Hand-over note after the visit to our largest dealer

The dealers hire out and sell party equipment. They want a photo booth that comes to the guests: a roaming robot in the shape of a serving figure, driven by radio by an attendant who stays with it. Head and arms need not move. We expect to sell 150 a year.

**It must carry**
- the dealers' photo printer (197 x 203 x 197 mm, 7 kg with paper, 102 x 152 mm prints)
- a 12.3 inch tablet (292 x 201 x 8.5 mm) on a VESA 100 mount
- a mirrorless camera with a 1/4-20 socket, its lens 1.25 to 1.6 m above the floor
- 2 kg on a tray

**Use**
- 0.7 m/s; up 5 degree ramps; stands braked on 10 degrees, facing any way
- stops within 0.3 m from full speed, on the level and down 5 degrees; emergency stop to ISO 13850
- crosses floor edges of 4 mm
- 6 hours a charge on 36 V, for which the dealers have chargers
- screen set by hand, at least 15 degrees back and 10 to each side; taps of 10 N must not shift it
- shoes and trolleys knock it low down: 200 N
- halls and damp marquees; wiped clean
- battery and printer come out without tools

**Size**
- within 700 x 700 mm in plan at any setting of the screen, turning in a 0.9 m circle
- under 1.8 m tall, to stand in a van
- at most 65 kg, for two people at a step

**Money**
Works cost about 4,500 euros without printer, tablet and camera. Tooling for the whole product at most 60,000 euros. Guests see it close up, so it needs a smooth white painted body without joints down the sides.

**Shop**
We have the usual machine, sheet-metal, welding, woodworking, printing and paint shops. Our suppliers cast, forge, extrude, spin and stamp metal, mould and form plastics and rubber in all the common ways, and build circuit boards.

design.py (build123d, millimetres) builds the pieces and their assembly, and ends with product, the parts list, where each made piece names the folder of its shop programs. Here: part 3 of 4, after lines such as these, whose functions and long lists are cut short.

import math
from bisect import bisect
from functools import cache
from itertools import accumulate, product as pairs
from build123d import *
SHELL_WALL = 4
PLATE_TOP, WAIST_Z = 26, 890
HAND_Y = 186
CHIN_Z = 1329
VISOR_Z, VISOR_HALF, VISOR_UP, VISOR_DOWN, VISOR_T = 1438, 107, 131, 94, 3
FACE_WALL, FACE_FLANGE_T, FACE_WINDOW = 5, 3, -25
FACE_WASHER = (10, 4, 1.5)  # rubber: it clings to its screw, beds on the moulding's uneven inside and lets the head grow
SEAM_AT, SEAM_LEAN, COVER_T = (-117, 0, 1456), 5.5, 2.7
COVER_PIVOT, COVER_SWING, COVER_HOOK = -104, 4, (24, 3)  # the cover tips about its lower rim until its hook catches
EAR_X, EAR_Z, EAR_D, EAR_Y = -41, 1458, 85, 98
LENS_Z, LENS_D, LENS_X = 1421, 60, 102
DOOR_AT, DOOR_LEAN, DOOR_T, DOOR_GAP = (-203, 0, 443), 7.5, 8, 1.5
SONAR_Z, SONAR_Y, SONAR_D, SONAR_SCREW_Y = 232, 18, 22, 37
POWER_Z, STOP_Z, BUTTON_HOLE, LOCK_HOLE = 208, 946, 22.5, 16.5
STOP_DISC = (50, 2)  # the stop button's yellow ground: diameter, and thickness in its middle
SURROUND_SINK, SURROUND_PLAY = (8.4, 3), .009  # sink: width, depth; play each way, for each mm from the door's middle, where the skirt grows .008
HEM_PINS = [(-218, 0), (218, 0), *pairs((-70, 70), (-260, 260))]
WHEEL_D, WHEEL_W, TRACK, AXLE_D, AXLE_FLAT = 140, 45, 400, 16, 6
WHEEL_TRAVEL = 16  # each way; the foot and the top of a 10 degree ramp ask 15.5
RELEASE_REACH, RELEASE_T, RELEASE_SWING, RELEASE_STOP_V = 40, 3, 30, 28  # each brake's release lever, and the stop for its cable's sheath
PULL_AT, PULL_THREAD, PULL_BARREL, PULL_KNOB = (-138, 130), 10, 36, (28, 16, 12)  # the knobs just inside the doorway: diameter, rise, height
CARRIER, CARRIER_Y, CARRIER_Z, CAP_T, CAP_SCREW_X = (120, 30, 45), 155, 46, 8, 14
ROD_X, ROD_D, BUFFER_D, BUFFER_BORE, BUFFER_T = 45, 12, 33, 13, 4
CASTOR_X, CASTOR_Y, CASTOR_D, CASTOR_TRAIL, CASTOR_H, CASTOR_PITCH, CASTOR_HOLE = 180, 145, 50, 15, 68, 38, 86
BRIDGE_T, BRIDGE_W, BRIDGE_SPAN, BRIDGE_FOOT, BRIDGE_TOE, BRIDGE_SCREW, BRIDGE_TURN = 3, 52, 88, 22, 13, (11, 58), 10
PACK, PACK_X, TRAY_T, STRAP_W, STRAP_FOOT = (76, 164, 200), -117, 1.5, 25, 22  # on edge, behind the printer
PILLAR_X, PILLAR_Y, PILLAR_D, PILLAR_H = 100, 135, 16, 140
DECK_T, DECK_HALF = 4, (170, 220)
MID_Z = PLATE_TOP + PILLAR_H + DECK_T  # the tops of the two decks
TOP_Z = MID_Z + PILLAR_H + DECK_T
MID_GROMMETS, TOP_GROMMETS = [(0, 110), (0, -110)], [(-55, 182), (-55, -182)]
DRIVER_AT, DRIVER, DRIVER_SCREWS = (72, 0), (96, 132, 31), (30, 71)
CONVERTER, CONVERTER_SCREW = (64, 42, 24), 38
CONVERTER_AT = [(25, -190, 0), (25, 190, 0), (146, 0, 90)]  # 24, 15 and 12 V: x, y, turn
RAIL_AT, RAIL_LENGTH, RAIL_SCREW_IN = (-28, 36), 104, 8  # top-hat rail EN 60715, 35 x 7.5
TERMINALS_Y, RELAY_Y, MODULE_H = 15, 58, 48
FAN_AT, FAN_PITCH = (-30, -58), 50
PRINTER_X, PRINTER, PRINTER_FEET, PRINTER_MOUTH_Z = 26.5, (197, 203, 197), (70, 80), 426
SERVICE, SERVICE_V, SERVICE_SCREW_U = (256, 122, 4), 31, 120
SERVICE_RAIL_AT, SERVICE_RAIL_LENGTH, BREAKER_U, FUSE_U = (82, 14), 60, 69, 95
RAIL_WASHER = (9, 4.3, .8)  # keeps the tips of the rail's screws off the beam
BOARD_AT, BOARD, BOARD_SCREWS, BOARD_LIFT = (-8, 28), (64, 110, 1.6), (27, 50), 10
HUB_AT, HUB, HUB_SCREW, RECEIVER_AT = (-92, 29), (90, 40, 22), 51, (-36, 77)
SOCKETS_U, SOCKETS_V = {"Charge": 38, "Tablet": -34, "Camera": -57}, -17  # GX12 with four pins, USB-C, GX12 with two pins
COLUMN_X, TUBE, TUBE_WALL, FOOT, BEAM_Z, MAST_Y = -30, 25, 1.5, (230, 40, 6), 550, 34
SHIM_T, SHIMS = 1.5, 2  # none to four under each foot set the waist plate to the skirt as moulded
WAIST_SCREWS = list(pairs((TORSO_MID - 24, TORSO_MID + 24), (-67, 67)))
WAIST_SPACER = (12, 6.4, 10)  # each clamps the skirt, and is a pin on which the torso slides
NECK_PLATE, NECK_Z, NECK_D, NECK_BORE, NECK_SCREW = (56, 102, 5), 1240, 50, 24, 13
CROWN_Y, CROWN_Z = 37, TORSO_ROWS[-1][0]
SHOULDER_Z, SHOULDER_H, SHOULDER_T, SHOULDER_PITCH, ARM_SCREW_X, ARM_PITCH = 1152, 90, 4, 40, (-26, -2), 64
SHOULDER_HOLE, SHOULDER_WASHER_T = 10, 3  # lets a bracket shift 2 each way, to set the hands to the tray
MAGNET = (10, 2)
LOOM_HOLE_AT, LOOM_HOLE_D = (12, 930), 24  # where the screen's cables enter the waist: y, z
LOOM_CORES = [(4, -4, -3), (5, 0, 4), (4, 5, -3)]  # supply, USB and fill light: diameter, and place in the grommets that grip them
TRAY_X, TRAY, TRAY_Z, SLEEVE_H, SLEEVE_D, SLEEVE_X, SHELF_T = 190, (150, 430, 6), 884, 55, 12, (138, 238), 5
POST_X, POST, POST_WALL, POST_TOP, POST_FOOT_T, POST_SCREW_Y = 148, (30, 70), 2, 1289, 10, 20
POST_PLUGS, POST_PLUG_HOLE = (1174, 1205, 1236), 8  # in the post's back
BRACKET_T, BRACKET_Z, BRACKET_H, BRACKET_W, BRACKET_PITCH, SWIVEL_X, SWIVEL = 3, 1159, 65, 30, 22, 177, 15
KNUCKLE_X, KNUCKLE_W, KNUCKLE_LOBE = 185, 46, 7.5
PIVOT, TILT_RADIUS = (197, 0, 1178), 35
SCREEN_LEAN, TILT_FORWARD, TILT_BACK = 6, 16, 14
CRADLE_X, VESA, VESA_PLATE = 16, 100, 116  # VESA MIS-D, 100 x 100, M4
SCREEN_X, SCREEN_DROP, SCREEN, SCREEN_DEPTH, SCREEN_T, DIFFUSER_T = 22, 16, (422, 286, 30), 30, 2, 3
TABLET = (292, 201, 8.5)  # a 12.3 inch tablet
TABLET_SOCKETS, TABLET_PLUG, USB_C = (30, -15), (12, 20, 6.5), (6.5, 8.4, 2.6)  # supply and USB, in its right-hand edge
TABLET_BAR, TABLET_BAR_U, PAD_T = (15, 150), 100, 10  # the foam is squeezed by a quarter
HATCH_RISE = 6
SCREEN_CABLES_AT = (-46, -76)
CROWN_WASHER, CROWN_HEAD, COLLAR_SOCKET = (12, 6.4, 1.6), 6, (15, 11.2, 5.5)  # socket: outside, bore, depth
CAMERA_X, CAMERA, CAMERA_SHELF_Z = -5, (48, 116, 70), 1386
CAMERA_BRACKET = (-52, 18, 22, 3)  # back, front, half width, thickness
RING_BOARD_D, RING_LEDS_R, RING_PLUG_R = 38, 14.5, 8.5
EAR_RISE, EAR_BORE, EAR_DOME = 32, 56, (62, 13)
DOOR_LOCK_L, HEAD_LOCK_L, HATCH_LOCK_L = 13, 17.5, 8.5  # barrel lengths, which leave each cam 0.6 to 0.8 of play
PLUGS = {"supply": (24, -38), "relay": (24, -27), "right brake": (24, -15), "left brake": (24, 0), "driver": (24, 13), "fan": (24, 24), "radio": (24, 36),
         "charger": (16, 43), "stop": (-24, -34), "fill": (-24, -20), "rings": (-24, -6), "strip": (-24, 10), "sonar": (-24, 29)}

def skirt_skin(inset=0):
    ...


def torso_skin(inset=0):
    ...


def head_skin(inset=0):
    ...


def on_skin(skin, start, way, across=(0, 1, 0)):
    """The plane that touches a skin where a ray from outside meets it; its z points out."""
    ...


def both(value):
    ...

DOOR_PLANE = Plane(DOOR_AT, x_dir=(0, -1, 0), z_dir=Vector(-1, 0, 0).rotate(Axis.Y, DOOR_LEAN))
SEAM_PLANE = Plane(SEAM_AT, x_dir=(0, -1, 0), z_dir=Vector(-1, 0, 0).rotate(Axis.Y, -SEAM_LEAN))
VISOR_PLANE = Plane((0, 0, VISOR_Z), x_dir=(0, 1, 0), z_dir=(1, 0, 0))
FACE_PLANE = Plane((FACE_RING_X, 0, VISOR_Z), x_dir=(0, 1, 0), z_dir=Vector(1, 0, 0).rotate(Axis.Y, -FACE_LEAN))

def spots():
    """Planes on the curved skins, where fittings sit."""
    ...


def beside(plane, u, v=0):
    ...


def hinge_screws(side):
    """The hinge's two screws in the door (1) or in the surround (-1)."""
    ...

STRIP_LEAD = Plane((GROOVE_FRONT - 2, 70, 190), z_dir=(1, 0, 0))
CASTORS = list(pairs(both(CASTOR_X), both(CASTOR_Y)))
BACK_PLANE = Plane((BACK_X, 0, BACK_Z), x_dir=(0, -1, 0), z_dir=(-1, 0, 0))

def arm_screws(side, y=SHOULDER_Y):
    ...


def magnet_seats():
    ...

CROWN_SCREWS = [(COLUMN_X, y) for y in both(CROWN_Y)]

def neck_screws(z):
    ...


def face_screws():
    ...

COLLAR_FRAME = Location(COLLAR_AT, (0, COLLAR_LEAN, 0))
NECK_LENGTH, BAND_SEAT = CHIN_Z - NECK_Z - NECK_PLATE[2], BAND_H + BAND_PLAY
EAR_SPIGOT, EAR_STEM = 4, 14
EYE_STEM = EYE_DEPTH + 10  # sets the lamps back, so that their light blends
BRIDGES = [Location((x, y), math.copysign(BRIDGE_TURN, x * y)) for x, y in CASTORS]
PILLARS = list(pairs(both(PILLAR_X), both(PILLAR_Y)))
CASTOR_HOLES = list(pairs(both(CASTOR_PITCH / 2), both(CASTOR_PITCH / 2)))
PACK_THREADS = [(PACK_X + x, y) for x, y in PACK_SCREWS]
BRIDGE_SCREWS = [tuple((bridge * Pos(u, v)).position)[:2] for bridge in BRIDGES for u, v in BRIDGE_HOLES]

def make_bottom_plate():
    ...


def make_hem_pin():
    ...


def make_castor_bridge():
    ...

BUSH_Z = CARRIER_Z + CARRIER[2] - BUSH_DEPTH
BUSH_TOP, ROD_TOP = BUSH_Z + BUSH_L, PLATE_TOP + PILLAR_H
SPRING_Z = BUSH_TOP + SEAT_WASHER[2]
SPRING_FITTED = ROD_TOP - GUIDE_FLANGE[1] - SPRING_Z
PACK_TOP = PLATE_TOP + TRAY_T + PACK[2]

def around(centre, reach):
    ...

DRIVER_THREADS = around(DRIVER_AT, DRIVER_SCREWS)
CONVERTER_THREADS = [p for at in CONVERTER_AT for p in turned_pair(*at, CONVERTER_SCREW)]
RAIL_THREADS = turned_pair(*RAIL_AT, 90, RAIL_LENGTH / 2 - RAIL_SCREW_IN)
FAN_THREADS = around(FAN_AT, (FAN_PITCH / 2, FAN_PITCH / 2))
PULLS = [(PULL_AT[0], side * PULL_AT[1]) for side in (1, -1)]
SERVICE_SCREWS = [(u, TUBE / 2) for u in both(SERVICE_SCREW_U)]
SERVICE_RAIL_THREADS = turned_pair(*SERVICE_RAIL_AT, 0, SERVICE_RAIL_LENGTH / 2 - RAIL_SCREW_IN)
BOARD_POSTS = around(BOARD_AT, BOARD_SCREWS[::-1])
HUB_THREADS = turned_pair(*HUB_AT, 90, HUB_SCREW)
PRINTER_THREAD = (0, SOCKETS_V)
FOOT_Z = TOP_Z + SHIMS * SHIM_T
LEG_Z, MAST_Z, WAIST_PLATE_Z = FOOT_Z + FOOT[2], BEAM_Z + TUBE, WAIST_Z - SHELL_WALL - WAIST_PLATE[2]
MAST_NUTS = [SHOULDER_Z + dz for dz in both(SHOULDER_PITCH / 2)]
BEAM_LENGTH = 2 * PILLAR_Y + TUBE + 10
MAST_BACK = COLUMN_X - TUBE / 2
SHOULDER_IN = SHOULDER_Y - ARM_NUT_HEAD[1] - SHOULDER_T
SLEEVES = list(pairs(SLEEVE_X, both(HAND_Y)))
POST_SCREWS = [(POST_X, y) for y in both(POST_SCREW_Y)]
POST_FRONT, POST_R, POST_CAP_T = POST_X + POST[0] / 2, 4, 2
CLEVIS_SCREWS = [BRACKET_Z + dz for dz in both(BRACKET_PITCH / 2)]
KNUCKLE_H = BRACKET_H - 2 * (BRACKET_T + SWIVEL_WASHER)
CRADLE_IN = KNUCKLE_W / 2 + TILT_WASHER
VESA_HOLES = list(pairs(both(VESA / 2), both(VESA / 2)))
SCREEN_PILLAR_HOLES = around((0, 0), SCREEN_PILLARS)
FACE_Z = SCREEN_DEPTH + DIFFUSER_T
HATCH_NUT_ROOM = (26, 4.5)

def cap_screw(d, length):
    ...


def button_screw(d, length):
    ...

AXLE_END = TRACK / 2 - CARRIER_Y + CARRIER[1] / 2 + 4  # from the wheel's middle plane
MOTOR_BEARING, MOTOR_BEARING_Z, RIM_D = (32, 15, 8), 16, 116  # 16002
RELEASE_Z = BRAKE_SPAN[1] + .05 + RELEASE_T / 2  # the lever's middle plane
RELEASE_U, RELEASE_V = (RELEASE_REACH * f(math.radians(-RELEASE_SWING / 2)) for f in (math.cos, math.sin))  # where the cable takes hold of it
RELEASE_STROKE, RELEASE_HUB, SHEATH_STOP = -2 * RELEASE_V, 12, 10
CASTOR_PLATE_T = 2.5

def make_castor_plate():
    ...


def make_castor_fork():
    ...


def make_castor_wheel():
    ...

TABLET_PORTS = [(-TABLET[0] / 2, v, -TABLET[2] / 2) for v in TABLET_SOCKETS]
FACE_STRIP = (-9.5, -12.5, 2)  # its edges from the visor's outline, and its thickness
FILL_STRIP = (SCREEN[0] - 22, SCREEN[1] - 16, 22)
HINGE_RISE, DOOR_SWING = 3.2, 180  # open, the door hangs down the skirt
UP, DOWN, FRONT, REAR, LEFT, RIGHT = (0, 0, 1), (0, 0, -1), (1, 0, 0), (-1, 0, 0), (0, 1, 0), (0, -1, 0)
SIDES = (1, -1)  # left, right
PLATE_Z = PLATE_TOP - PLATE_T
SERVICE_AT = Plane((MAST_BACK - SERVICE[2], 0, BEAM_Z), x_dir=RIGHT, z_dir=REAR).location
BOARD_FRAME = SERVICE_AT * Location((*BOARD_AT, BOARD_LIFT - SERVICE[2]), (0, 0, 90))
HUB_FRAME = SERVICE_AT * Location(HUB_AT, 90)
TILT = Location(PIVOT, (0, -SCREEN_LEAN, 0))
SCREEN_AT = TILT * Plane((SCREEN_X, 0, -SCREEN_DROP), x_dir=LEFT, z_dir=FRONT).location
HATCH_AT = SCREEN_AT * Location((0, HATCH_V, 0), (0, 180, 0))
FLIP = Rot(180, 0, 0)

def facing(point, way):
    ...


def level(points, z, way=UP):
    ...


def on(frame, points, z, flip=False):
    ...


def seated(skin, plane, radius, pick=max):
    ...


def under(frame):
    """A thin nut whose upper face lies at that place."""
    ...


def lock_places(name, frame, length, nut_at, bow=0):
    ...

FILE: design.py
@cache
def places():
    spot, home = spots(), [Location()]
    motors = [Plane((0, s * TRACK / 2, WHEEL_D / 2), x_dir=(-s, 0, 0), z_dir=(0, s, 0)).location for s in SIDES]
    carriers = [(0, s * CARRIER_Y) for s in SIDES]
    rods = [(x, s * CARRIER_Y) for s in SIDES for x in both(ROD_X)]
    ears = [Plane((EAR_X, s * EAR_Y, EAR_Z), x_dir=(s, 0, 0), z_dir=(0, s, 0)).location for s in SIDES]
    eyes = [eye.offset(.3).location for eye in spot["eyes"][::-1]]
    ring_boards = [*(ear * Pos(Z=EAR_RISE - EAR_STEM - BOARD[2]) for ear in ears), *(eye * Pos(Z=-EYE_STEM - BOARD[2]) for eye in eyes)]
    sockets = {name: SERVICE_AT * Pos(u, SOCKETS_V) for name, u in SOCKETS_U.items()}
    on_service_rail = lambda u: [SERVICE_AT * Location((u, SERVICE_RAIL_AT[1]), 90)]
    swivel = lambda half: [facing((SWIVEL_X, 0, BRACKET_Z + s * half), (0, 0, s)) for s in SIDES]
    tilt = lambda half, way=1: [facing((PIVOT[0], s * half, PIVOT[2] - drop), (0, s * way, 0)) for s in SIDES for drop in (0, TILT_RADIUS)]
    shoulders = [(MAST_BACK, s * MAST_Y, z) for s in SIDES for z in MAST_NUTS]
    return {
        "Bottom plate": [Pos(Z=PLATE_Z)],
        "Hem pin": level(HEM_PINS, PLATE_TOP),
        "Hem screw": level(HEM_PINS, PLATE_Z, DOWN),
        "Castor bridge": [Pos(Z=PLATE_TOP) * bridge for bridge in BRIDGES],
        "Bridge screw": level(BRIDGE_SCREWS, PLATE_TOP + BRIDGE_T),
        "Castor plate": [Pos(Z=CASTOR_H) * bridge for bridge in BRIDGES],
        "Castor fork": [Pos(x, y, CASTOR_H) for x, y in CASTORS],
        "Castor wheel": [facing((x - CASTOR_TRAIL, y, CASTOR_D / 2), LEFT) for x, y in CASTORS],
        "Castor screw": [at for bridge in BRIDGES for at in on(bridge, CASTOR_HOLES, CASTOR_H + BRIDGE_T)],
        "Castor nut": [at for bridge in BRIDGES for at in on(bridge, CASTOR_HOLES, CASTOR_H - CASTOR_PLATE_T, True)],
        "Battery tray": [Pos(PACK_X, 0, PLATE_TOP)],
        "Battery tray screw": level(PACK_THREADS, PLATE_TOP + TRAY_T),
        "Battery": [Pos(PACK_X, 0, PLATE_TOP + TRAY_T)],
        "Battery strap": [Pos(PACK_X, 0, MID_Z)],
        "Battery screw": level(PACK_THREADS, MID_Z + TRAY_T),
        "Wheel carrier": [Pos(x, y, CARRIER_Z) for x, y in carriers],
        "Guide bush": level(rods, BUSH_Z),
        "Motor stator": motors, "Motor rotor": motors, "Tyre": motors, "Wheel brake": motors, "Brake disc": motors, "Release lever": motors,
        "Pull barrel": level(PULLS, TOP_Z), "Pull knob": level(PULLS, TOP_Z), "Pull nut": level(PULLS, TOP_Z - DECK_T, DOWN),
        "Motor bearing": [motor * Pos(Z=z) for motor in motors for z in both(MOTOR_BEARING_Z)],
        "Axle cap": [Pos(x, y, WHEEL_D / 2 + AXLE_FLAT) for x, y in carriers],
        "Axle screw": level([(x, y) for _, y in carriers for x in both(CAP_SCREW_X)], WHEEL_D / 2 + AXLE_FLAT + CAP_T),
        "Buffer": level(rods, PLATE_TOP),
        "Seat washer": level(rods, BUSH_TOP),
        "Wheel spring": level(rods, SPRING_Z),
        "Guide rod": level(rods, PLATE_TOP),
        "Spring guide": level(rods, ROD_TOP),
        "Rod screw": level(rods, PLATE_Z, DOWN) + level(rods, MID_Z),
        "Pillar": level(PILLARS, PLATE_TOP) + level(PILLARS, MID_Z),
        "Pillar screw": level(PILLARS, PLATE_Z, DOWN),
        "Pillar stud": level(PILLARS, MID_Z - DECK_T / 2 + 17.5),
        "Middle deck": [Pos(Z=MID_Z)],
        "Deck grommet": level(MID_GROMMETS, MID_Z) + level(TOP_GROMMETS, TOP_Z),
        "Motor driver": [Pos(*DRIVER_AT, MID_Z)],
        **{name: [Location((x, y, MID_Z), (0, 0, turn))] for name, (x, y, turn) in zip(("Printer converter", "Tablet converter", "Light converter"), CONVERTER_AT)},
        "Unit screw": level(DRIVER_THREADS + CONVERTER_THREADS, MID_Z + 2) + on(SERVICE_AT, HUB_THREADS, 2),
        "Rail": [Pos(*RAIL_AT, MID_Z)],
        "Rail screw": level(RAIL_THREADS, MID_Z + 1),
        "Terminal block": [Pos(RAIL_AT[0], TERMINALS_Y, MID_Z)], "Drive relay": [Pos(RAIL_AT[0], RELAY_Y, MID_Z)],
        "Fan": [Pos(*FAN_AT, MID_Z)],
        "Fan screw": level(FAN_THREADS, MID_Z + 15),
        "Upper deck": [Pos(Z=TOP_Z)],
        "Service panel": [SERVICE_AT],
        "Service panel screw": on(SERVICE_AT, SERVICE_SCREWS, 0),
        "Service rail": on_service_rail(SERVICE_RAIL_AT[0]), "Fuse": on_service_rail(FUSE_U), "Breaker": on_service_rail(BREAKER_U),
        "Service rail washer": on(SERVICE_AT, SERVICE_RAIL_THREADS, 1), "Service rail screw": on(SERVICE_AT, SERVICE_RAIL_THREADS, 1 + RAIL_WASHER[2]),
        "Board standoff": on(SERVICE_AT, BOARD_POSTS, -SERVICE[2]),
        "Main board": [BOARD_FRAME],
        "Board screw": on(BOARD_FRAME, around((0, 0), BOARD_SCREWS), BOARD[2]),
        "Receiver": on(SERVICE_AT, [RECEIVER_AT], 0),
        "USB hub": [HUB_FRAME],
        **{f"{name} socket": [at] for name, at in sockets.items()},
        **{f"{name} socket nut": [under(at * Pos(Z=-SERVICE[2]))] for name, at in sockets.items()},
        "Printer": [Pos(PRINTER_X, 0, TOP_Z)],
        "Printer strap": [SERVICE_AT],
        "Printer screw": on(SERVICE_AT, [PRINTER_THREAD], TRAY_T),
        "Column shim": [Pos(0, y, TOP_Z + k * SHIM_T) for k in range(SHIMS) for y in both(PILLAR_Y)],
        "Column foot": [Pos(0, y, FOOT_Z) for y in both(PILLAR_Y)],
        "Column leg": [Pos(COLUMN_X, y, LEG_Z) for y in both(PILLAR_Y)],
        "Column beam": [Location((COLUMN_X, BEAM_LENGTH / 2, BEAM_Z + TUBE / 2), (90, 0, 0))],
        "Mast": [Pos(COLUMN_X, s * MAST_Y, MAST_Z) for s in SIDES],
        "Waist plate": [Pos(Z=WAIST_PLATE_Z)],
        "Neck plate": [Pos(COLUMN_X, 0, NECK_Z)],
        "Mast nut": [facing(p, REAR) for p in shoulders],
        "Beam nut": on(SERVICE_AT, SERVICE_SCREWS, -SERVICE[2]),
        "Crown standoff": level(CROWN_SCREWS, NECK_Z + NECK_PLATE[2]),
        "Column bolt": level(PILLARS, LEG_Z),
        "Skirt": home,
        "Base light": home,
        "Sonar": [spot["sonar"].location],
        "Sonar screw": [beside(spot["sonar"], y).offset(-.1).location for y in both(SONAR_SCREW_Y)],
        "Power button": [spot["power"].location],
        "Power button nut": [under(seated(skirt_skin(SHELL_WALL), spot["power"], 14, min))],
        "Surround nut": [p.offset(-DOOR_T).location for p in spot["surround"]],
        "Door surround": [DOOR_PLANE.location],
        "Surround screw": [p.offset(-SURROUND_SINK[1]).location for p in spot["surround"]],
        "Door": [DOOR_PLANE.location], "Print chute": [DOOR_PLANE.location],
        "Fixed hinge leaf": [spot["hinge"].location], "Door hinge leaf": [spot["hinge"].location],
        "Hinge screw": [p.offset(1.2).location for side in (-1, 1) for p in hinge_screws(side)],
        **lock_places("Door", spot["door lock"].location, DOOR_LOCK_L, seated(skirt_skin(), spot["door lock"], 11, min), bow=90),
        "Neck tube": [Pos(COLUMN_X, 0, NECK_Z + NECK_PLATE[2])],
        "Neck screw": [facing(p, DOWN) for p in neck_screws(NECK_Z)],
        "Torso": home,
        "Stop disc": [spot["stop"].location],
        "Stop button": [spot["stop"].offset(STOP_DISC[1]).location],
        "Stop button nut": [under(seated(torso_skin(SHELL_WALL), spot["stop"], 13.5, min))],
        "Waist grommet": [spot["loom"].offset(-.5).location],
        "Panel magnet": [p.offset(-MAGNET[1]).location for p in magnet_seats()],
        "Back panel": [BACK_PLANE.location],
        "Waist washer": level(WAIST_SCREWS, WAIST_Z),
        "Waist screw": level(WAIST_SCREWS, WAIST_Z + WAIST_SPACER[2]),
        "Crown washer": level(CROWN_SCREWS, CROWN_Z),
        "Crown screw": level(CROWN_SCREWS, CROWN_Z + CROWN_WASHER[2]),
        "Shoulder bracket": [Pos(Z=SHOULDER_Z), Pos(Z=SHOULDER_Z) * FLIP],
        "Shoulder washer": [facing((x - SHOULDER_T, y, z), REAR) for x, y, z in shoulders],
        "Shoulder screw": [facing((x - SHOULDER_T - SHOULDER_WASHER_T, y, z), REAR) for x, y, z in shoulders],
        "Left arm": home, "Right arm": home,
        "Arm nut": [p.location * FLIP for s in SIDES for p in arm_screws(s)],
        "Arm screw": [p.location * FLIP for s in SIDES for p in arm_screws(s, SHOULDER_IN)],
        "Hand sleeve": level([(x, s * HAND_Y) for s in SIDES for x in SLEEVE_X], TRAY_Z),
        "Tray plate": [Pos(Z=TRAY_Z)],
        "Tray screw": level(SLEEVES, TRAY_Z - TRAY[2], DOWN),
        "Tray shelf": [Pos(Z=TRAY_Z + SLEEVE_H)],
        "Shelf washer": level(SLEEVES, TRAY_Z + SLEEVE_H + SHELF_T),
        "Shelf screw": level(SLEEVES, TRAY_Z + SLEEVE_H + SHELF_T + 1.6),
        "Post": [Pos(POST_X, 0, TRAY_Z)], "Post foot": [Pos(POST_X, 0, TRAY_Z)],
        "Post cap": [Pos(POST_X, 0, POST_TOP - POST_CAP_T)],
        "Post plug": [facing((POST_X - POST[0] / 2, 0, z), REAR) for z in POST_PLUGS],
        "Post screw": level(POST_SCREWS, TRAY_Z - TRAY[2], DOWN),
        "Post nut": [facing((POST_FRONT, 0, z), FRONT) for z in CLEVIS_SCREWS],
        "Clevis": [Pos(SWIVEL_X, 0, BRACKET_Z)], "Knuckle": [Pos(SWIVEL_X, 0, BRACKET_Z)],
        "Clevis screw": [facing((POST_FRONT + BRACKET_T, 0, z), FRONT) for z in CLEVIS_SCREWS],
        "Swivel washer": swivel(KNUCKLE_H / 2),
        "Swivel screw": swivel(BRACKET_H / 2),
        "Swivel nut": [at * FLIP for at in swivel(KNUCKLE_H / 2 - BRACKET_T)],
        "Cradle": [TILT],
        "Tilt washer": tilt(KNUCKLE_W / 2),
        "Tilt screw": tilt(CRADLE_IN + BRACKET_T),
        "Tilt nut": tilt(KNUCKLE_W / 2 - BRACKET_T, -1),
        "Screen back": [SCREEN_AT], "Screen rim": [SCREEN_AT],
        "Tablet bar": [SCREEN_AT * Location((u, TABLET_BAR[1] / 2, SCREEN_T + TABLET_BAR[0] / 2), (90, 0, 0)) for u in both(TABLET_BAR_U)],
        "Tablet pad": on(SCREEN_AT, [(u, 0) for u in both(TABLET_BAR_U)], SCREEN_T + TABLET_BAR[0]),
        "Screen nut": on(SCREEN_AT, VESA_HOLES, SCREEN_T),
        "Screen spacer": on(SCREEN_AT, VESA_HOLES, 0, True),
        "Cradle screw": on(SCREEN_AT, VESA_HOLES, CRADLE_X - SCREEN_X, True),
        "Screen grommet": on(SCREEN_AT, [SCREEN_CABLES_AT], SCREEN_T),
        "Fill light": [SCREEN_AT * Pos(Z=SCREEN_T)],
        "Diffuser": [SCREEN_AT * Pos(Z=SCREEN_DEPTH)],
        "Tablet": [SCREEN_AT * Pos(Z=FACE_Z)], "Face plate": [SCREEN_AT * Pos(Z=FACE_Z)],
        "Tablet plug": [SCREEN_AT * Pos(Z=FACE_Z) * Pos(port) for port in TABLET_PORTS],
        "Screen pillar": on(SCREEN_AT, SCREEN_PILLAR_HOLES, SCREEN_T),
        "Screen screw": on(SCREEN_AT, SCREEN_PILLAR_HOLES, 0, True),
        "Screen hatch": [HATCH_AT],
        **lock_places("Hatch", HATCH_AT * Pos(Z=HATCH_RISE), HATCH_LOCK_L, HATCH_AT * Pos(Z=HATCH_NUT_ROOM[1] - SCREEN_T)),
        "Collar": [COLLAR_FRAME],
        "Neck band": [Pos(COLUMN_X, 0, CHIN_Z - BAND_SEAT)],
        "Head": home,
        "Camera bracket": [Pos(Z=CHIN_Z + SHELL_WALL)],
        "Head screw": [facing(p, UP) for p in neck_screws(CHIN_Z + SHELL_WALL + CAMERA_BRACKET[3])],
        "Camera": [Pos(CAMERA_X, 0, CAMERA_SHELF_Z)],
        "Tripod screw": [facing((CAMERA_X, 0, CAMERA_SHELF_Z - CAMERA_BRACKET[3]), DOWN)],
        "Ear ring": ears, "Ear dome": [ear * Pos(Z=EAR_RISE) for ear in ears],
        "Face insert": [p.location * FLIP for p in face_screws()],
        "Face ring": [FACE_PLANE.location], "Face light": [FACE_PLANE.location],
        "Face washer": [p.offset(-SHELL_WALL).location * FLIP for p in face_screws()],
        "Face screw": [p.offset(-SHELL_WALL - FACE_WASHER[2]).location * FLIP for p in face_screws()],
        "Visor": [VISOR_PLANE.location],
        "Eye ring": eyes, "Pupil": eyes,
        "Ring board": ring_boards, "Ring board screw": [at * FLIP for at in ring_boards],
        "Head cover": [SEAM_PLANE.location], "Cover spigot": [SEAM_PLANE.location],
        **lock_places("Head", seated(head_skin(), spot["head lock"], LOCK_HOLE / 2), HEAD_LOCK_L, seated(head_skin(COVER_T), spot["head lock"], 10.9, min)),
    }


def copies(name, shape):
    return [at * shape for at in places()[name]]


# ---------------------------------------------------------------- the product
MOTOR = "brushless hub servo motor 5.5 inch, 36 V 150 W, with tyre, bearings, 1024-line encoder and spring-applied brake 5 N m, 12 V 12 W, with release lever and its switch"
CASTOR = "swivel castor 50 mm, offset 15, polyurethane wheel, ball races"
PULL = "turn-to-lock pull cable with knob, stroke 25, for a 10 panel hole"
HINGE = "butt hinge 80 mm"


def made(name, material, finish):
    return {"folder": name.lower().replace(" ", "_"), "material": material, "finish": finish}


def inside(d, pitch, start, end, x=0):
    return {"male": False, "d": d, "pitch": pitch, "from": [x, 0, start], "to": [x, 0, end]}


def outside(d, pitch, start, end):
    return {**inside(d, pitch, start, end), "male": True}


def every(*names):
    return [f"{name}-{k + 1}" for name in names for k in range(len(places()[name]))]


def share(k, *names, of=2):
    """The copies that belong to the k-th (from 0) of several like groups."""
    return [copy for name in names for n in [len(places()[name]) // of] for copy in every(name)[k * n:(k + 1) * n]]


def place_of(copy):
    name, _, number = copy.rpartition("-")
    return places()[name][int(number) - 1]


def point(frame, *local):
    return [round(v, 3) for v in (frame * Pos(*local)).position]


def way_of(frame, local=UP):
    return [round(v, 6) for v in (frame * Pos(local)).position - frame.position]


def put(what, way=None, travel=30):
    return {"put": what, **({"from": list(way), "travel": travel} if way else {})}


def each(what, travel=30, sign=1):
    """Each copy along its own axis; those that come the same way share a step."""
    ways = {}
    for copy in what:
        ways.setdefault(tuple(way_of(place_of(copy), (0, 0, sign))), []).append(copy)
    return [put(same, way, travel) for way, same in ways.items()]


def group(name, steps, way, travel):
    return [{"group": name, "steps": steps}, put(["@" + name], way, travel)]


def joined(how, many, one):
    return [[copy, one, how] for copy in many]


def paired(how, these, those):
    return [[a, b, how] for a, b in zip(these, those)]


def lock_steps(name):
    return [put(every(f"{name} lock", f"{name} key"), way_of(place_of(f"{name} lock-1")), 40), *each(every(f"{name} lock nut"), 25, -1)]


def cam_steps(name):
    return [*each(every(f"{name} cam"), 10, -1), *each(every(f"{name} cam screw"), 10)]


def key_joint(name, on_body):
    frame = place_of(f"{name} lock-1")
    return {"name": f"{name.lower()} lock", "type": "hinge", "on": on_body, "moves": f"{name.lower()} key", "at": point(frame, 0, 0, 0), "axis": way_of(frame), "range": [0, 90],
            "holds_by": [f"{name} key-1", f"{name} lock-1"]}


def cable(d, finish, *corners, screen_from=99, bend=5):
    """A cable along straight runs, bent round at each corner with so many diameters; from that corner on it moves with the screen."""
    corners = [Vector(c) for c in corners]
    runs = [b - a for a, b in zip(corners, corners[1:])]
    through = [(0, corners[0], runs[0])]
    for k, (a, b) in enumerate(zip(runs, runs[1:]), 1):
        room = min(a.length * (.97 if k == 1 else .49), b.length * (.97 if k == len(runs) - 1 else .49))
        back = min(room, max(bend * d * math.tan(math.radians(a.get_angle(b)) / 2), 14))
        through += [(k, corners[k] - a.normalized() * back, a), (k, corners[k] + b.normalized() * back, b)]
    through.append((len(runs), corners[-1], runs[-1]))
    return {"d": d, "finish": f"{finish} rubber",
            "through": [["screen" if k >= screen_from else "frame", [round(v, 2) for v in p], [round(v, 4) for v in w.normalized()]] for k, p, w in through]}


def hop(a, b, z):
    """Up from one terminal, across at a height, and down on to another."""
    return [a, (*a[:2], z), (*b[:2], z), b]


def plug(name, out=0):
    return point(BOARD_FRAME, *PLUGS[name], BOARD[2] + out)


def module(y, side):
    return RAIL_AT[0] + 31 * side, y, MID_Z + MODULE_H


def pole(u, side, out=0):
    """The upper (1) or lower (-1) terminal of the fuse or the breaker."""
    return point(SERVICE_AT, u, SERVICE_RAIL_AT[1] + 31 * side, MODULE_H + out)


def socket(name, out):
    return point(place_of(f"{name} socket-1"), 0, 0, out)


def driver(x, y):
    return DRIVER_AT[0] + x, y, MID_Z + DRIVER[2]


def converter(k, x, y=0):
    return point(place_of(("Printer converter-1", "Tablet converter-1", "Light converter-1")[k]), x, y, CONVERTER[2])


def hub(port, out=0):
    """Its five ports count upward."""
    return point(HUB_FRAME, 18 * (port - 2), 0, HUB[2] + out)


def pack(x, y, z):
    """From a plug in the battery's lid up to a height."""
    return [(PACK_X + x, y, PACK_TOP), (PACK_X + x, y, z)]


def riser(side, u, v, z, top):
    """From a height between the decks up through the left (1) or right (-1) grommet, beside the printer."""
    x, y = TOP_GROMMETS[side < 0]
    return [(x + u, y + side * v, z), (x + u, y + side * v, top)]


def up_to(start, side, u, v, z, top=400):
    return [start, (*start[:2], z), *riser(side, u, v, z, top)]


def over(side, end, z, out):
    """From a riser along the service panel's upper edge, and down to a socket on it."""
    x, y, _ = end(out)
    return [(x, side * (PILLAR_Y + 8), z), (x, y, z), end(out), end(0)]


def to_board(side, name, z, out):
    return over(side, lambda reach: plug(name, reach), z, out)


def to_socket(side, name, z):
    """From a riser round the column's leg to the back of a socket."""
    x, y, level_z = socket(name, -34 - z / 100)
    return [(x, side * (PILLAR_Y + 28), z), (x, side * (PILLAR_Y + 20), level_z), (x, y, level_z), socket(name, -12)]


def charger_loop():
    """From the back of the charging socket up before the masts, over the service panel's upper edge and down to the main board."""
    start, end = point(place_of("Charge socket-1"), 0, 3.8, -12), plug("charger", 13)
    x, z = COLUMN_X + TUBE, BEAM_Z + SERVICE_V + SERVICE[1] / 2 + 5
    return [start, (x, *start[1:]), (x, end[1], z), (*end[:2], z), end, plug("charger")]


def loom(start, bend, u, v, top):
    """From a socket on the service panel over its upper edge, and up between the masts."""
    return [start, bend, (bend[0], v + (bend[1] - v) / 2, BEAM_Z + 105), (COLUMN_X + u, v, BEAM_Z + 170), (COLUMN_X + u, v, top)]


def round_skirt(name, lift):
    """Clipped to the skirt's wall from its front to the doorway; plugged in from there once the skirt is on."""
    wall = [on_skin(skirt_skin(SHELL_WALL), Vector(400, 0, z + lift).rotate(Axis.Z, turn), Vector(-1, 0, 0).rotate(Axis.Z, turn), UP).offset(-5).origin
            for turn, z in ((25, 330), (45, 400), (70, 460), (95, 510), (125, 540))]
    x, y, z = plug(name, 62 + lift)
    return [*wall, (x, y + 30, z), plug(name, 40), plug(name)]


def to_screen(start, bend, u, v, core, *hang):
    """Out through the waist into a loop that hangs behind the right hand, then over the tray into the back of the screen.
    The loop gives 90 more than the screen's furthest pose asks."""
    out, (x, y), (_, across, up) = spots()["loom"].location, SCREEN_CABLES_AT, LOOM_CORES[core]
    lane, way = 92 + 6 * core, x + across
    return [*loom(start, bend, u, v, LOOM_HOLE_AT[1] + up), point(out, across, up, -20), point(out, across, up, lane - 62), (lane, LOOM_HOLE_AT[0] + across, 884), (lane, -34, 884),
            (lane, way, 952 + 4 * core), *((reach, way, z) for reach, z in hang), point(SCREEN_AT, x + across, y + up, -20)]


def to_tablet(core):
    """Inside the screen, round the end of the tablet's bar and up to a plug in the tablet's edge."""
    (x, y), (_, across, up), (u, v, _) = SCREEN_CABLES_AT, LOOM_CORES[core], TABLET_PORTS[core]
    u, v, low, z = u - TABLET_PLUG[0] / 2, v + 6 - TABLET_PLUG[1], -91 + 7 * core, 19
    return [point(SCREEN_AT, *p) for p in ((x + across, y + up, z), (-80, low, z), (u + 6 + 6 * core, low, z), (u + 4 * core, v - 34, z + 2 * core), (u, v - 12, FACE_Z - TABLET[2] / 2), (u, v, FACE_Z - TABLET[2] / 2))]


def to_camera(start, bend, u, v, y):
    z = CHIN_Z + 32
    return [*loom(start, bend, u, v, z), (-78, v - 8, z), (-78, y, LENS_Z - 6), (CAMERA_X - CAMERA[0] / 2, y, LENS_Z - 6)]


def ring_plug(k, side, reach, pin=0):
    frame = places()["Ring board"][k]
    return [point(frame, pin, side * RING_PLUG_R, -reach), point(frame, pin, side * RING_PLUG_R, 0)]


def axle_lead(k, d, x, *onward):
    """Out of a motor's hollow axle, in a bow that follows the wheel's travel, and up through the middle deck."""
    s, y = SIDES[k], MID_GROMMETS[k][1]
    lead = cable(d, "black", (x, s * (TRACK / 2 - AXLE_END), WHEEL_D / 2), (x, y - s * 4, WHEEL_D / 2), (x + 30, y - s * 14, 112), (x, y, 146), *onward)
    for stop in lead["through"][:3]:
        stop[0] = f"{('left', 'right')[k]} carrier"
    return lead


def wheel_leads(k):
    s, y, end = SIDES[k], MID_GROMMETS[k][1], driver(-36, SIDES[k] * 52)
    return [axle_lead(k, 6, 2.5, (2.5, y, 232), (*end[:2], 232), end),
            axle_lead(k, 3, -3.5, (-3.5, y, 262), *riser(s, 10, -5, 262, 400), *to_board(s, ("left brake", "right brake")[k], 630, 20))]


def release_cable(k):
    """Wire and sheath, from a knob down between the decks, out past the middle deck's edge and down to that side's brake."""
    name, motor, (x, y) = ("left", "right")[k], places()["Motor stator"][k], PULLS[k]
    stop, z = point(motor, RELEASE_U, RELEASE_STOP_V + SHEATH_STOP, RELEASE_Z), MID_Z + 50
    sheath = cable(5, "black", (x, y, TOP_Z - PULL_BARREL), (x, y, z), (*stop[:2], z), stop, bend=10)
    sheath["through"][-1][0] = f"{name} carrier"
    ends = [[f"{name} knob", [x, y, TOP_Z + 3 - PULL_BARREL], DOWN], [f"{name} lever", point(motor, RELEASE_U, RELEASE_V + 5, RELEASE_Z), DOWN]]
    return [sheath, {"d": 1.5, "finish": "stainless steel", "through": [ends[0], *sheath["through"][1:], ends[1]]}]


def behind(copy, *depths):
    return [point(place_of(copy), 0, 0, -depth) for depth in depths]

def product_data():
    spot = spots()
    sides = list(enumerate(("left", "right")))
    ahead, behind_screen = way_of(SCREEN_AT), way_of(SCREEN_AT, DOWN)
    hinge, door_lock = spot["hinge"].location, spot["door lock"].location
    door_out, cover_out, face_out = (way_of(plane.location) for plane in (DOOR_PLANE, SEAM_PLANE, FACE_PLANE))
    sockets = [f"{name} socket" for name in SOCKETS_U]
    cover_pivot = point(SEAM_PLANE.location, 0, COVER_PIVOT, 0)
    printer_face = PRINTER_X + PRINTER[0] / 2
    strip_end = [point(SCREEN_AT, SCREEN_CABLES_AT[0] + 5, v, z) for v, z in ((SCREEN_CABLES_AT[1] - 3, 17), (4 - FILL_STRIP[1] / 2, 17), (4 - FILL_STRIP[1] / 2, SCREEN_T + 2))]
    face_end = lambda v: [point(FACE_PLANE.location, u, v, w) for u, w in ((-68, -24), (-72, 15), (-VISOR_HALF - sum(FACE_STRIP[:2]) / 2, FACE_FLANGE_T + FACE_STRIP[2]))]

    # Rails
    #   36 V, 20 Ah pack, fused in its lid (30 A output, 5 A charge port): the power button enables its protection board; the charging socket goes to its charge port
    #   pack, 25 A fuse and 20 A breaker on the service panel, distribution block on the middle deck
    #   36 V drive rail, through the contactor: dual driver, 2 x 4.2 A rated and 2 x 10 A peak; one lead to each hub motor with phases, Hall sensors and encoder
    #   24 V, 5 A converter: printer.   12 V, 10 A converter: main board (5.1 A behind a 7.5 A blade fuse), USB hub and camera
    #   USB Power Delivery source, 60 W: its port is the USB-C socket on the service panel, from which a USB-C cable (VBUS, ground, CC) runs to the tablet.
    #   It gives nothing until it senses a sink on CC, then 5 V, and 15 V, 3 A only once the tablet has asked for it; swapping the tablet's two plugs does no harm.
    #   main board: 5 V for receiver and sonar; RS-485 to the driver; 12 V for the fan and the base strip; switched 12 V for the fill light and, behind a 1 A fuse, ring boards and face light (0.6 A)
    #   charging interlock: the charger's plug bridges pins 3 and 4 of the charging socket, which go to the main board; while it is in, the contactor stays open and the brakes stay on
    #   stop circuit: 12 V, stop button (normally closed), then both brakes' coils (2 x 1 A) and, through both release switches, the contactor's coil, each with its transistor.
    #   A four-core lead to each motor serves its brake's coil and release switch.
    #   The button, a lost radio link, the power button or a flat pack drops the drive rail and lets the springs apply the brakes.
    #   For pushing, with or without power, the two red knobs inside the door are pulled and turned: each lifts a brake and keeps the contactor open.
    # Every lead from a shell ends in a keyed plug on the service panel or the battery's lid, and is plugged in through the doorway.
    # No socket of the main board takes another's plug, but for those of the two brakes, which may be swapped.
    # Those plugs, and the braid, ties and clips that hold the leads, are left off
    # Every cable has two cores or more, but for the red and black single cores of the 36 V rail and between the lamps in the head.
    cables = [
        cable(4, "red", *pack(25, -62, 268), *riser(-1, -9, -5, 268, 400), (pole(FUSE_U, -1, 20)[0], -PILLAR_Y - 8, pole(FUSE_U, -1)[2]), pole(FUSE_U, -1, 20), pole(FUSE_U, -1)),
        cable(4, "red", pole(FUSE_U, 1), pole(FUSE_U, 1, 18), pole(BREAKER_U, 1, 18), pole(BREAKER_U, 1)),
        cable(4, "red", *up_to(module(TERMINALS_Y - 14, -1), -1, -9, 3, 276), (pole(BREAKER_U, -1, 28)[0], -PILLAR_Y - 8, pole(BREAKER_U, -1)[2]), pole(BREAKER_U, -1, 28), pole(BREAKER_U, -1)),
        cable(4, "black", *pack(25, -50, 256), (*module(TERMINALS_Y + 8, -1)[:2], 256), module(TERMINALS_Y + 8, -1)),
        cable(4, "black", *pack(25, -20, 284), *riser(-1, -3, -10, 284, 400), *to_socket(-1, "Charge", 470)),
        cable(3, "grey", *charger_loop()),
        cable(3, "black", *behind("Power button-1", 30, 46), (-184, -16, 254), *pack(-25, -50, 254)[::-1]),
        cable(4, "red", *hop(module(TERMINALS_Y + 12, 1), module(RELAY_Y - 4, 1), 236)),
        cable(4, "red", *hop(module(RELAY_Y + 10, 1), driver(-36, 12), 242)),
        cable(4, "black", *hop(module(TERMINALS_Y - 3, 1), driver(-36, -3), 238)),
        cable(4, "black", *hop(module(TERMINALS_Y - 17, 1), converter(0, 24), 252)),
        cable(4, "black", *hop(module(TERMINALS_Y + 18, 1), converter(1, 24), 252)),
        cable(4, "black", *hop(module(TERMINALS_Y - 10, 1), converter(2, -24, 8), 246)),
        *wheel_leads(0), *wheel_leads(1), *release_cable(0), *release_cable(1),
        cable(4, "black", *up_to(converter(2, -24, -8), -1, 4, -10, 290), *to_board(-1, "supply", 632, 34)),
        cable(3, "black", *up_to(module(RELAY_Y, -1), -1, 0, 0, 294), *to_board(-1, "relay", 630, 27)),
        cable(3, "grey", *up_to(driver(36, 20), 1, 4, -10, 268), *to_board(1, "driver", 630, 27)),
        cable(3, "black", *up_to((*FAN_AT, MID_Z + 15), 1, -3, -10, 272), *to_board(1, "fan", 630, 34)),
        cable(3, "grey", plug("radio"), plug("radio", 16), *(point(SERVICE_AT, *RECEIVER_AT, w) for w in (34, 15))),
        cable(3, "black", *up_to(converter(2, 24, 8), 1, -9, -4, 280), (hub(4, 26)[0], PILLAR_Y + 8, hub(4)[2]), hub(4, 26), hub(4)),
        cable(3, "black", *up_to(converter(2, 24, -8), 1, 0, 0, 286), *to_socket(1, "Camera", 470)),
        cable(4, "black", *up_to(converter(1, -24), 1, 8, 6, 250), *to_socket(1, "Tablet", 470)),
        # the printer's two leads are long enough for it to be drawn out of the doorway
        cable(4, "black", *up_to(converter(0, -24), -1, 8, 6, 250, 352), (80, -170, 352), (printer_face + 36, -110, 352), (printer_face + 36, -40, 352), (printer_face, -40, 352)),
        cable(4, "grey", hub(3), hub(3, 20), (hub(3, 20)[0], PILLAR_Y + 22, hub(3)[2]), (-56, 180, 440), (80, 166, 364), (printer_face + 36, 110, 364), (printer_face + 36, 40, 364), (printer_face, 40, 364)),
        cable(3, "grey", *behind("Sonar-1", SHELL_WALL + 14, 38), *round_skirt("sonar", 0)),
        cable(3, "black", *(point(STRIP_LEAD.location, 0, 0, -depth) for depth in (0, 16)), (172, 78, 250), *round_skirt("strip", 6)),
        cable(3, "black", *loom(plug("stop"), plug("stop", 44), -9, 0, STOP_Z - 3), *behind("Stop button-1", 38)),
        cable(4, "black", *to_screen(socket("Tablet", 8), socket("Tablet", 56), 10, 1, 0, (170, 974), (192, 1040)), *to_tablet(0), screen_from=12),
        cable(5, "black", *to_screen(hub(0), hub(0, 44), 18, 7, 1, (162, 980), (188, 1045)), *to_tablet(1), screen_from=12),
        cable(4, "white", *to_screen(plug("fill"), plug("fill", 44), 8, 8, 2, (132, 986), (184, 1058)), *strip_end, screen_from=12, bend=3.5),
        cable(4, "grey", *to_camera(hub(1), hub(1, 36), 2, -5, -40)),
        cable(3, "black", *to_camera(socket("Camera", 8), socket("Camera", 52), -4, -2, -28)),
        cable(3, "black", *loom(plug("rings"), plug("rings", 44), 0, 4, CHIN_Z + 30), (-80, 8, CHIN_Z + 30), (-78, 66, EAR_Z - 20), *ring_plug(0, 1, 42)),
        *(core for colour, u in (("red", .8), ("black", -.8)) for core in (
            cable(1.4, colour, *ring_plug(0, -1, 36, u)[::-1], *ring_plug(2, -1, 26 + 3 * u, u)),
            cable(1.4, colour, *ring_plug(2, 1, 20 + 2 * u, u)[::-1], *ring_plug(3, 1, 20 + 2 * u, -u)),
            cable(1.4, colour, *ring_plug(3, -1, 26 + 3 * u, u)[::-1], *ring_plug(1, 1, 36, u)),
            cable(1.4, colour, *ring_plug(1, -1, 44, u)[::-1], *face_end(2 * u)))),
    ]

    # Screws without a locking nut go in with medium thread locker, but for thumb screws and those in acrylic and ABS.
    # Service: breaker, fuse, main board and all plugs face the open door; battery and printer come out through it after their thumb screws.
    # The camera comes out through the head's cover, and four screws behind it free the face with its lamps.
    # For the wheels and the driver, the shells are unplugged and taken off from the top down: head, the loose band and collar, tray and arms, torso, skirt.
    order = [
        put(["Bottom plate-1"]), put(every("Hem pin"), UP), *each(every("Hem screw"), 20),
        *(step for k, bridge in enumerate(BRIDGES) for step in group(f"castor {k + 1}", [
            put(share(k, "Castor bridge", of=4)), put(share(k, "Castor plate", "Castor fork", "Castor wheel", of=4), DOWN, 70), *each(share(k, "Castor screw", of=4)),
            *({"put": [copy], "path": [[0, 0, -7], way_of(bridge, (2 * u, 0, 0))]} for copy, (u, _) in zip(share(k, "Castor nut", of=4), CASTOR_HOLES))], UP, 80)),
        *each(every("Bridge screw")),
        put(["Battery tray-1"], UP), *each(every("Battery tray screw")),
        put(every("Buffer"), UP),
        *(step for k, name in sides for step in group(f"{name} drive", [
            put(share(k, "Wheel carrier")), put(share(k, "Guide bush"), UP, 55),
            put(share(k, "Motor stator", "Motor rotor", "Tyre", "Motor bearing", "Wheel brake", "Brake disc", "Release lever"), (0, SIDES[k], 0), 50),
            put(share(k, "Axle cap"), UP), put(share(k, "Axle screw"), UP)], UP, 110)),
        put(every("Seat washer"), UP), put(every("Wheel spring"), UP),
        *(step for k in range(4) for step in group(f"rod {k + 1}", [put(share(k, "Guide rod", of=4)), put(share(k, "Spring guide", of=4), UP, 50)], UP, 150)), *each(share(0, "Rod screw")),
        put(share(0, "Pillar"), UP), *each(every("Pillar screw")), put(every("Pillar stud"), UP),
        *group("middle deck", [put(["Middle deck-1"]), put(share(0, "Deck grommet"), UP, 10)], UP, 30),
        *each(share(1, "Rod screw")),
        put(["Rail-1"], UP), *each(every("Rail screw")), put(every("Terminal block", "Drive relay"), UP),
        put(every("Motor driver", "Printer converter", "Tablet converter", "Light converter", "Fan"), UP),
        *each(every("Unit screw")[:-2] + every("Fan screw")), put(share(1, "Pillar"), UP),
        *group("upper deck", [put(["Upper deck-1"]), put(share(1, "Deck grommet"), UP, 10),
                              *(put(share(k, "Pull barrel", "Pull knob"), UP, 45) for k, _ in sides), *each(every("Pull nut"), 40)], UP, 50),
        # the shims are chosen from the skirt's measured height before the column goes on
        *(put(share(k, "Column shim", of=SHIMS), UP) for k in range(SHIMS)),
        *group("column", [put(["Column beam-1"]), put(every("Column leg"), DOWN), put(every("Column foot"), DOWN), put(every("Mast"), UP),
                          put(["Waist plate-1"], UP, 370), put(["Neck plate-1"], UP), *each(every("Mast nut", "Beam nut"))], UP, 40),
        *each(every("Column bolt"), 40),
        *group("service panel", [
            put(["Service panel-1"]), put(every("Board standoff"), FRONT, 15), put(every("Service rail", "Main board", "USB hub", "Receiver", *sockets), REAR),
            *each(every("Service rail washer")), *each(every("Service rail screw", "Board screw") + every("Unit screw")[-2:]), put(every(*(f"{name} nut" for name in sockets)), FRONT, 20),
            put(every("Fuse", "Breaker"), REAR)], REAR, 40), *each(every("Service panel screw")),
        *group("skirt", [
            put(["Skirt-1"]), *each(every("Surround nut")), put(["Base light-1"], FRONT, 150),
            *each(["Sonar-1"], 90, -1), *each(every("Sonar screw", "Power button"), 40), *each(["Power button nut-1"], 35, -1),
            put(["Door surround-1"], door_out, 50), *each(every("Surround screw"))], UP, 1250),
        *each(every("Waist washer")), *each(every("Waist screw")),
        put(["Neck tube-1"], UP), *each(every("Neck screw", "Crown standoff")),
        *group("torso", [put(["Torso-1"]), *each(every("Stop disc"), 45), *each(every("Stop button", "Waist grommet", "Panel magnet"), 45), *each(["Stop button nut-1"], 40, -1)], UP, 450),
        *each(every("Crown washer")), *each(every("Crown screw")),
        *(step for k, name in sides for step in group(f"{name} arm", [
            put([f"{name.title()} arm-1"]), *each(share(k, "Arm nut")), put(share(k, "Hand sleeve"), UP, 60),
            put(share(k, "Shoulder bracket"), (0, -SIDES[k], 0)), *each(share(k, "Arm screw"))], (0, SIDES[k], 0), 130)),
        *each(every("Shoulder washer"), 70), *each(every("Shoulder screw"), 70),
        put(["Back panel-1"], REAR),
        put(["Tray plate-1"], DOWN), *each(every("Tray screw")), put(["Tray shelf-1"], UP), *each(every("Shelf washer")), *each(every("Shelf screw")),
        *group("post", [put(["Post-1"]), put(["Post foot-1"], DOWN), *each(every("Post nut")), put(["Post cap-1"], UP)], UP, 70),
        *each(every("Post screw")), *each(every("Post plug"), 8),
        put(["Clevis-1"], FRONT), *each(every("Clevis screw"), 20),
        put(["Knuckle-1"], FRONT), put(every("Swivel washer"), FRONT), *each(every("Swivel screw"), 20), *each(every("Swivel nut"), 10),
        *group("screen", [
            put(["Screen back-1"]), put(every("Screen rim", "Tablet bar"), ahead), put(every("Screen nut", "Screen grommet", "Fill light", "Tablet pad"), ahead, 35),
            *group("hatch", [put(["Screen hatch-1"]), *lock_steps("Hatch")], behind_screen, 20), *cam_steps("Hatch"),
            put(["Diffuser-1"], ahead), *group("tablet", [put(["Tablet-1"]), put(every("Tablet plug"), RIGHT, 10)], ahead, 30),
            *group("face", [put(["Face plate-1"]), put(every("Screen pillar"), behind_screen)], ahead, 40), *each(every("Screen screw")),
            put(every("Screen spacer"), behind_screen), put(["Cradle-1"], behind_screen), *each(every("Cradle screw"), 15)], ahead, 50),
        *({"put": [copy], "path": [[0, 0, 25 * up], [0, 240 * side, 0]]} for copy, (side, up) in zip(every("Tilt washer"), pairs(SIDES, SIDES))), *each(every("Tilt screw"), 20),
        *({"put": [copy], "path": [[0, -9 * side, 0], [0, 0, 25 * up], [0, 240 * side, 0]]} for copy, (side, up) in zip(every("Tilt nut"), pairs(SIDES, SIDES))),
        put(["Collar-1"], UP, 80), put(["Neck band-1"], UP),
        *group("head", [put(["Head-1"]), *(step for k, name in sides for step in group(f"{name} ear", [
            put(share(k, "Ear ring")), *each(share(k, "Ear dome")), *each([f"Ring board-{k + 1}"], 30, -1), *each([f"Ring board screw-{k + 1}"])], (0, SIDES[k], 0), 30))], UP, 30),
        {"put": ["Camera bracket-1"], "path": [[0, 0, 60], [170, 0, 0]]}, *each(every("Head screw"), 70),
        *group("face ring", [
            put(["Face ring-1"]), *each(every("Face insert"), 15), put(["Face light-1"], face_out, 70),
            *group("visor", [put(["Visor-1"]), *each(every("Eye ring"), 20, -1), *each(every("Pupil")), *each(every("Ring board")[2:], 20, -1), *each(every("Ring board screw")[2:])], FRONT, 70)], face_out, 70),
        *(step for k in range(1, 5) for step in group(f"face screw {k}", [put([f"Face screw-{k}"]), put([f"Face washer-{k}"], face_out, 15)], [-v for v in face_out], 170)),
        {"put": ["Camera-1"], "path": [[-30, 0, 0], [0, 0, 14], [-200, 0, 0]]}, {"put": ["Tripod screw-1"], "path": [[0, 0, -9], [-65, 0, 0], [0, 0, 50], [-80, 0, 0]]},
        # the cover goes on with its key turned open, and is then locked
        {"group": "head cover", "steps": [put(["Head cover-1"]), put(["Cover spigot-1"], [-v for v in cover_out]), *lock_steps("Head"), *cam_steps("Head")]},
        {"put": ["@head cover"], "turn": {"at": cover_pivot, "axis": RIGHT, "angle": COVER_SWING - .5},
         "path": [way_of(SEAM_PLANE.location, (0, COVER_HOOK[1] + .5, 0)), way_of(SEAM_PLANE.location, (0, 0, 40))]},
        {"put": ["Battery-1"], "path": [[0, 0, TOP_Z + 4 - PLATE_TOP], [-200, 0, 0]]},
        *({"put": every(name), "path": [[0, 0, TOP_Z + 20 - MID_Z], [-160, 0, 0]]} for name in ("Battery strap", "Battery screw")),
        {"put": ["Printer-1"], "path": [[0, 0, DECK_T + 1], [-380, 0, 0]]}, put(["Printer strap-1"], REAR, 200), *each(every("Printer screw"), 200),
        {"group": "door", "steps": [put(["Door-1"]), put(["Print chute-1"], [-v for v in door_out]), *lock_steps("Door"), *cam_steps("Door")]},
        {"put": ["@door"], "turn": {"at": point(door_lock, 0, 35, -DOOR_LOCK_L), "axis": LEFT, "angle": 3}, "path": [way_of(door_lock, (0, -11, .7)), [170 * v for v in door_out]]},
        put(every("Fixed hinge leaf", "Door hinge leaf"), way_of(hinge)), *each(every("Hinge screw")),
    ]

    joins = [
        *paired("glue", every("Guide bush"), ["Wheel carrier-1"] * 2 + ["Wheel carrier-2"] * 2),  # retaining compound
        *paired("press", every("Spring guide"), every("Guide rod")),
        *joined("glue", every("Buffer"), "Bottom plate-1"),
        *joined("press", every("Board standoff"), "Service panel-1"),
        *joined("snap", every("Terminal block", "Drive relay"), "Rail-1"), *joined("snap", every("Fuse", "Breaker"), "Service rail-1"),
        ["Receiver-1", "Service panel-1", "glue"],  # foam tape
        # MIG fillets
        *paired("weld", every("Column leg"), every("Column foot")), *joined("weld", every("Column leg", "Mast"), "Column beam-1"),
        *joined("weld", every("Mast"), "Waist plate-1"), *joined("weld", every("Mast"), "Neck plate-1"),
        # TIG seams, stitches and tacks
        ["Post foot-1", "Post-1", "weld"], *joined("weld", every("Screen rim", "Tablet bar"), "Screen back-1"), *joined("weld", every("Screen pillar"), "Face plate-1"),
        *joined("crimp", every("Surround nut"), "Skirt-1"), *joined("press", every("Face insert"), "Face ring-1"),
        *joined("crimp", every("Post nut"), "Post-1"), *joined("crimp", every("Beam nut"), "Column beam-1"), *joined("snap", every("Post plug"), "Post-1"),
        *(j for k, name in sides for j in (*joined("crimp", share(k, "Mast nut"), f"Mast-{k + 1}"), *joined("crimp", share(k, "Arm nut"), f"{name.title()} arm-1"),
                                           *joined("glue", share(k, "Hand sleeve"), f"{name.title()} arm-1"))),
        ["Waist grommet-1", "Torso-1", "press"], ["Post cap-1", "Post-1", "press"], *joined("press", every("Screen nut"), "Screen back-1"),
        ["Base light-1", "Skirt-1", "glue"], ["Fill light-1", "Screen back-1", "glue"], *paired("glue", every("Tablet pad"), every("Tablet bar")),
        *joined("glue", every("Panel magnet"), "Torso-1"), *joined("magnet", every("Panel magnet"), "Back panel-1"),
        *(["Collar-1", copy, "rests"] for copy in every("Crown screw")), *paired("glue", every("Ear dome"), every("Ear ring")),
        # elastic polyurethane adhesive, on seats that take a push
        *joined("glue", every("Ear ring"), "Head-1"), *joined("glue", every("Visor", "Face light"), "Face ring-1"),
        *joined("glue", every("Eye ring"), "Visor-1"), *paired("glue", every("Pupil"), every("Eye ring")), ["Cover spigot-1", "Head cover-1", "glue"],
        ["Print chute-1", "Door-1", "glue"], ["Stop disc-1", "Torso-1", "glue"],
    ]

    bodies = {
        "frame": [],
        **{f"{name} carrier": share(k, "Wheel carrier", "Guide bush", "Seat washer", "Motor stator", "Motor bearing", "Wheel brake", "Axle cap", "Axle screw") for k, name in sides},
        **{f"{name} wheel": share(k, "Motor rotor", "Tyre", "Brake disc") for k, name in sides},
        **{f"{name} lever": share(k, "Release lever") for k, name in sides}, **{f"{name} knob": share(k, "Pull knob") for k, name in sides},
        **{f"castor fork {k}": [f"Castor fork-{k}"] for k in range(1, 5)}, **{f"castor wheel {k}": [f"Castor wheel-{k}"] for k in range(1, 5)},
        "knuckle": every("Knuckle", "Swivel screw", "Swivel nut", "Swivel washer", "Tilt screw", "Tilt nut", "Tilt washer"),
        "screen": every("Cradle", "Cradle screw", "Screen spacer", "Screen back", "Screen rim", "Tablet bar", "Tablet pad", "Screen nut", "Screen grommet", "Fill light",
                        "Diffuser", "Tablet", "Tablet plug", "Face plate", "Screen pillar", "Screen screw"),
        "door": every("Door", "Print chute", "Door hinge leaf", "Door lock", "Door lock nut") + share(1, "Hinge screw"),
        "head cover": every("Head cover", "Cover spigot", "Head lock", "Head lock nut"),
        "hatch": every("Screen hatch", "Hatch lock", "Hatch lock nut"),
        **{f"{name.lower()} key": every(f"{name} key", f"{name} cam", f"{name} cam screw") for name in ("Door", "Head", "Hatch")},
    }

    joints = [
        *(j for k, name in sides for j in (
            {"name": f"{name} suspension", "type": "slide", "on": "frame", "moves": f"{name} carrier", "at": [0, SIDES[k] * CARRIER_Y, WHEEL_D / 2], "axis": UP, "range": both(WHEEL_TRAVEL)},
            {"name": f"{name} wheel", "type": "hinge", "on": f"{name} carrier", "moves": f"{name} wheel", "at": [0, SIDES[k] * TRACK / 2, WHEEL_D / 2], "axis": LEFT},
            # the quarter turn that locks a pulled knob is left off
            {"name": f"{name} pull", "type": "slide", "on": "frame", "moves": f"{name} knob", "at": [*PULLS[k], TOP_Z], "axis": UP, "range": [0, round(RELEASE_STROKE, 1)],
             "holds_by": share(k, "Pull knob", "Pull barrel")},
            {"name": f"{name} release", "type": "hinge", "on": f"{name} carrier", "moves": f"{name} lever", "at": point(place_of(f"Release lever-{k + 1}"), 0, 0, RELEASE_Z),
             "axis": [0, SIDES[k], 0], "range": [0, RELEASE_SWING]})),
        *(j for k, (x, y) in enumerate(CASTORS, 1) for j in (
            {"name": f"castor swivel {k}", "type": "hinge", "on": "frame", "moves": f"castor fork {k}", "at": [x, y, CASTOR_H - 9], "axis": UP},
            {"name": f"castor wheel {k}", "type": "hinge", "on": f"castor fork {k}", "moves": f"castor wheel {k}", "at": [x - CASTOR_TRAIL, y, CASTOR_D / 2], "axis": LEFT})),
        {"name": "screen swivel", "type": "hinge", "on": "frame", "moves": "knuckle", "at": [SWIVEL_X, 0, BRACKET_Z], "axis": UP, "range": both(SWIVEL), "holds_by": ["Swivel washer-1", "Clevis-1"]},
        {"name": "screen tilt", "type": "hinge", "on": "knuckle", "moves": "screen", "at": PIVOT, "axis": RIGHT, "range": [-TILT_FORWARD, TILT_BACK], "holds_by": ["Tilt washer-2", "Cradle-1"]},
        {"name": "door", "type": "hinge", "on": "frame", "moves": "door", "at": point(hinge, 0, 0, HINGE_RISE), "axis": RIGHT, "range": [0, DOOR_SWING], "after": {"door lock": 90}, "holds_by": "hand"},
        # the cover has no hinge: unlocked, it hangs loosely on its hook and tips on its lower rim, and is then lifted off
        {"name": "head cover", "type": "hinge", "on": "frame", "moves": "head cover", "at": cover_pivot, "axis": RIGHT, "range": [0, COVER_SWING], "after": {"head lock": 90},
         "slack": True, "holds_by": "hand"},
        # the hatch is taken right out by its key
        {"name": "hatch", "type": "slide", "on": "screen", "moves": "hatch", "at": point(HATCH_AT, 0, 0, 0), "axis": behind_screen, "range": [0, 14], "comes_out": True,
         "after": {"hatch lock": 90, "screen tilt": -TILT_FORWARD}, "holds_by": "hand"},
        key_joint("Door", "door"), key_joint("Head", "head cover"), key_joint("Hatch", "hatch"),
    ]

    stops = [
        *({"joint": f"{name} suspension", "at": at, "between": [share(k, a)[0], share(k, b)[0]]}
          for k, name in sides for at, a, b in ((-WHEEL_TRAVEL, "Wheel carrier", "Buffer"), (WHEEL_TRAVEL, "Seat washer", "Spring guide"))),
        *({"joint": "screen swivel", "at": at, "between": ["Knuckle-1", "Clevis-1"]} for at in both(SWIVEL)),
        *({"joint": "screen tilt", "at": at, "between": ["Cradle-1", "Tilt screw-2"]} for at in (-TILT_FORWARD, TILT_BACK)),
        {"joint": "door", "at": DOOR_SWING, "between": ["Door key-1", "Skirt-1"]},
        {"joint": "head cover", "at": COVER_SWING, "between": ["Cover spigot-1", "Head-1"]},
    ]
    springs = [{"copy": copy, "from": [("left carrier", "right carrier")[k // 2], point(place_of(copy), 0, 0, 0)], "to": ["frame", point(place_of(copy), 0, 0, SPRING_FITTED)]}
               for k, copy in enumerate(every("Wheel spring"))]
    couples = [{"follows": f"{name} release", "drive": f"{name} pull", "ratio": round(RELEASE_SWING / RELEASE_STROKE, 3), "cable": True} for _, name in sides]
    return {"bodies": bodies, "joins": joins, "joints": joints, "couples": couples, "stops": stops, "springs": springs, "cables": cables, "order": order}


SHELF_MIDDLE = [TRAY_X + 30, 0, TRAY_Z + SLEEVE_H + SHELF_T]

if __name__ == "__main__":
    assembly = Compound(children=[
        *copies("Bottom plate", make_bottom_plate()),  # Bottom plate
        *copies("Hem pin", make_hem_pin()),  # Hem pin
        *copies("Castor bridge", make_castor_bridge()),  # Castor bridge
        *copies("Bridge screw", cap_screw(4, 8)),  # Bridge screw
        *copies("Castor plate", make_castor_plate()),  # Castor plate
        *copies("Castor fork", make_castor_fork()),  # Castor fork
        *copies("Castor wheel", make_castor_wheel()),  # Castor wheel
        *copies("Castor screw", button_screw(5, 12)),  # Castor screw
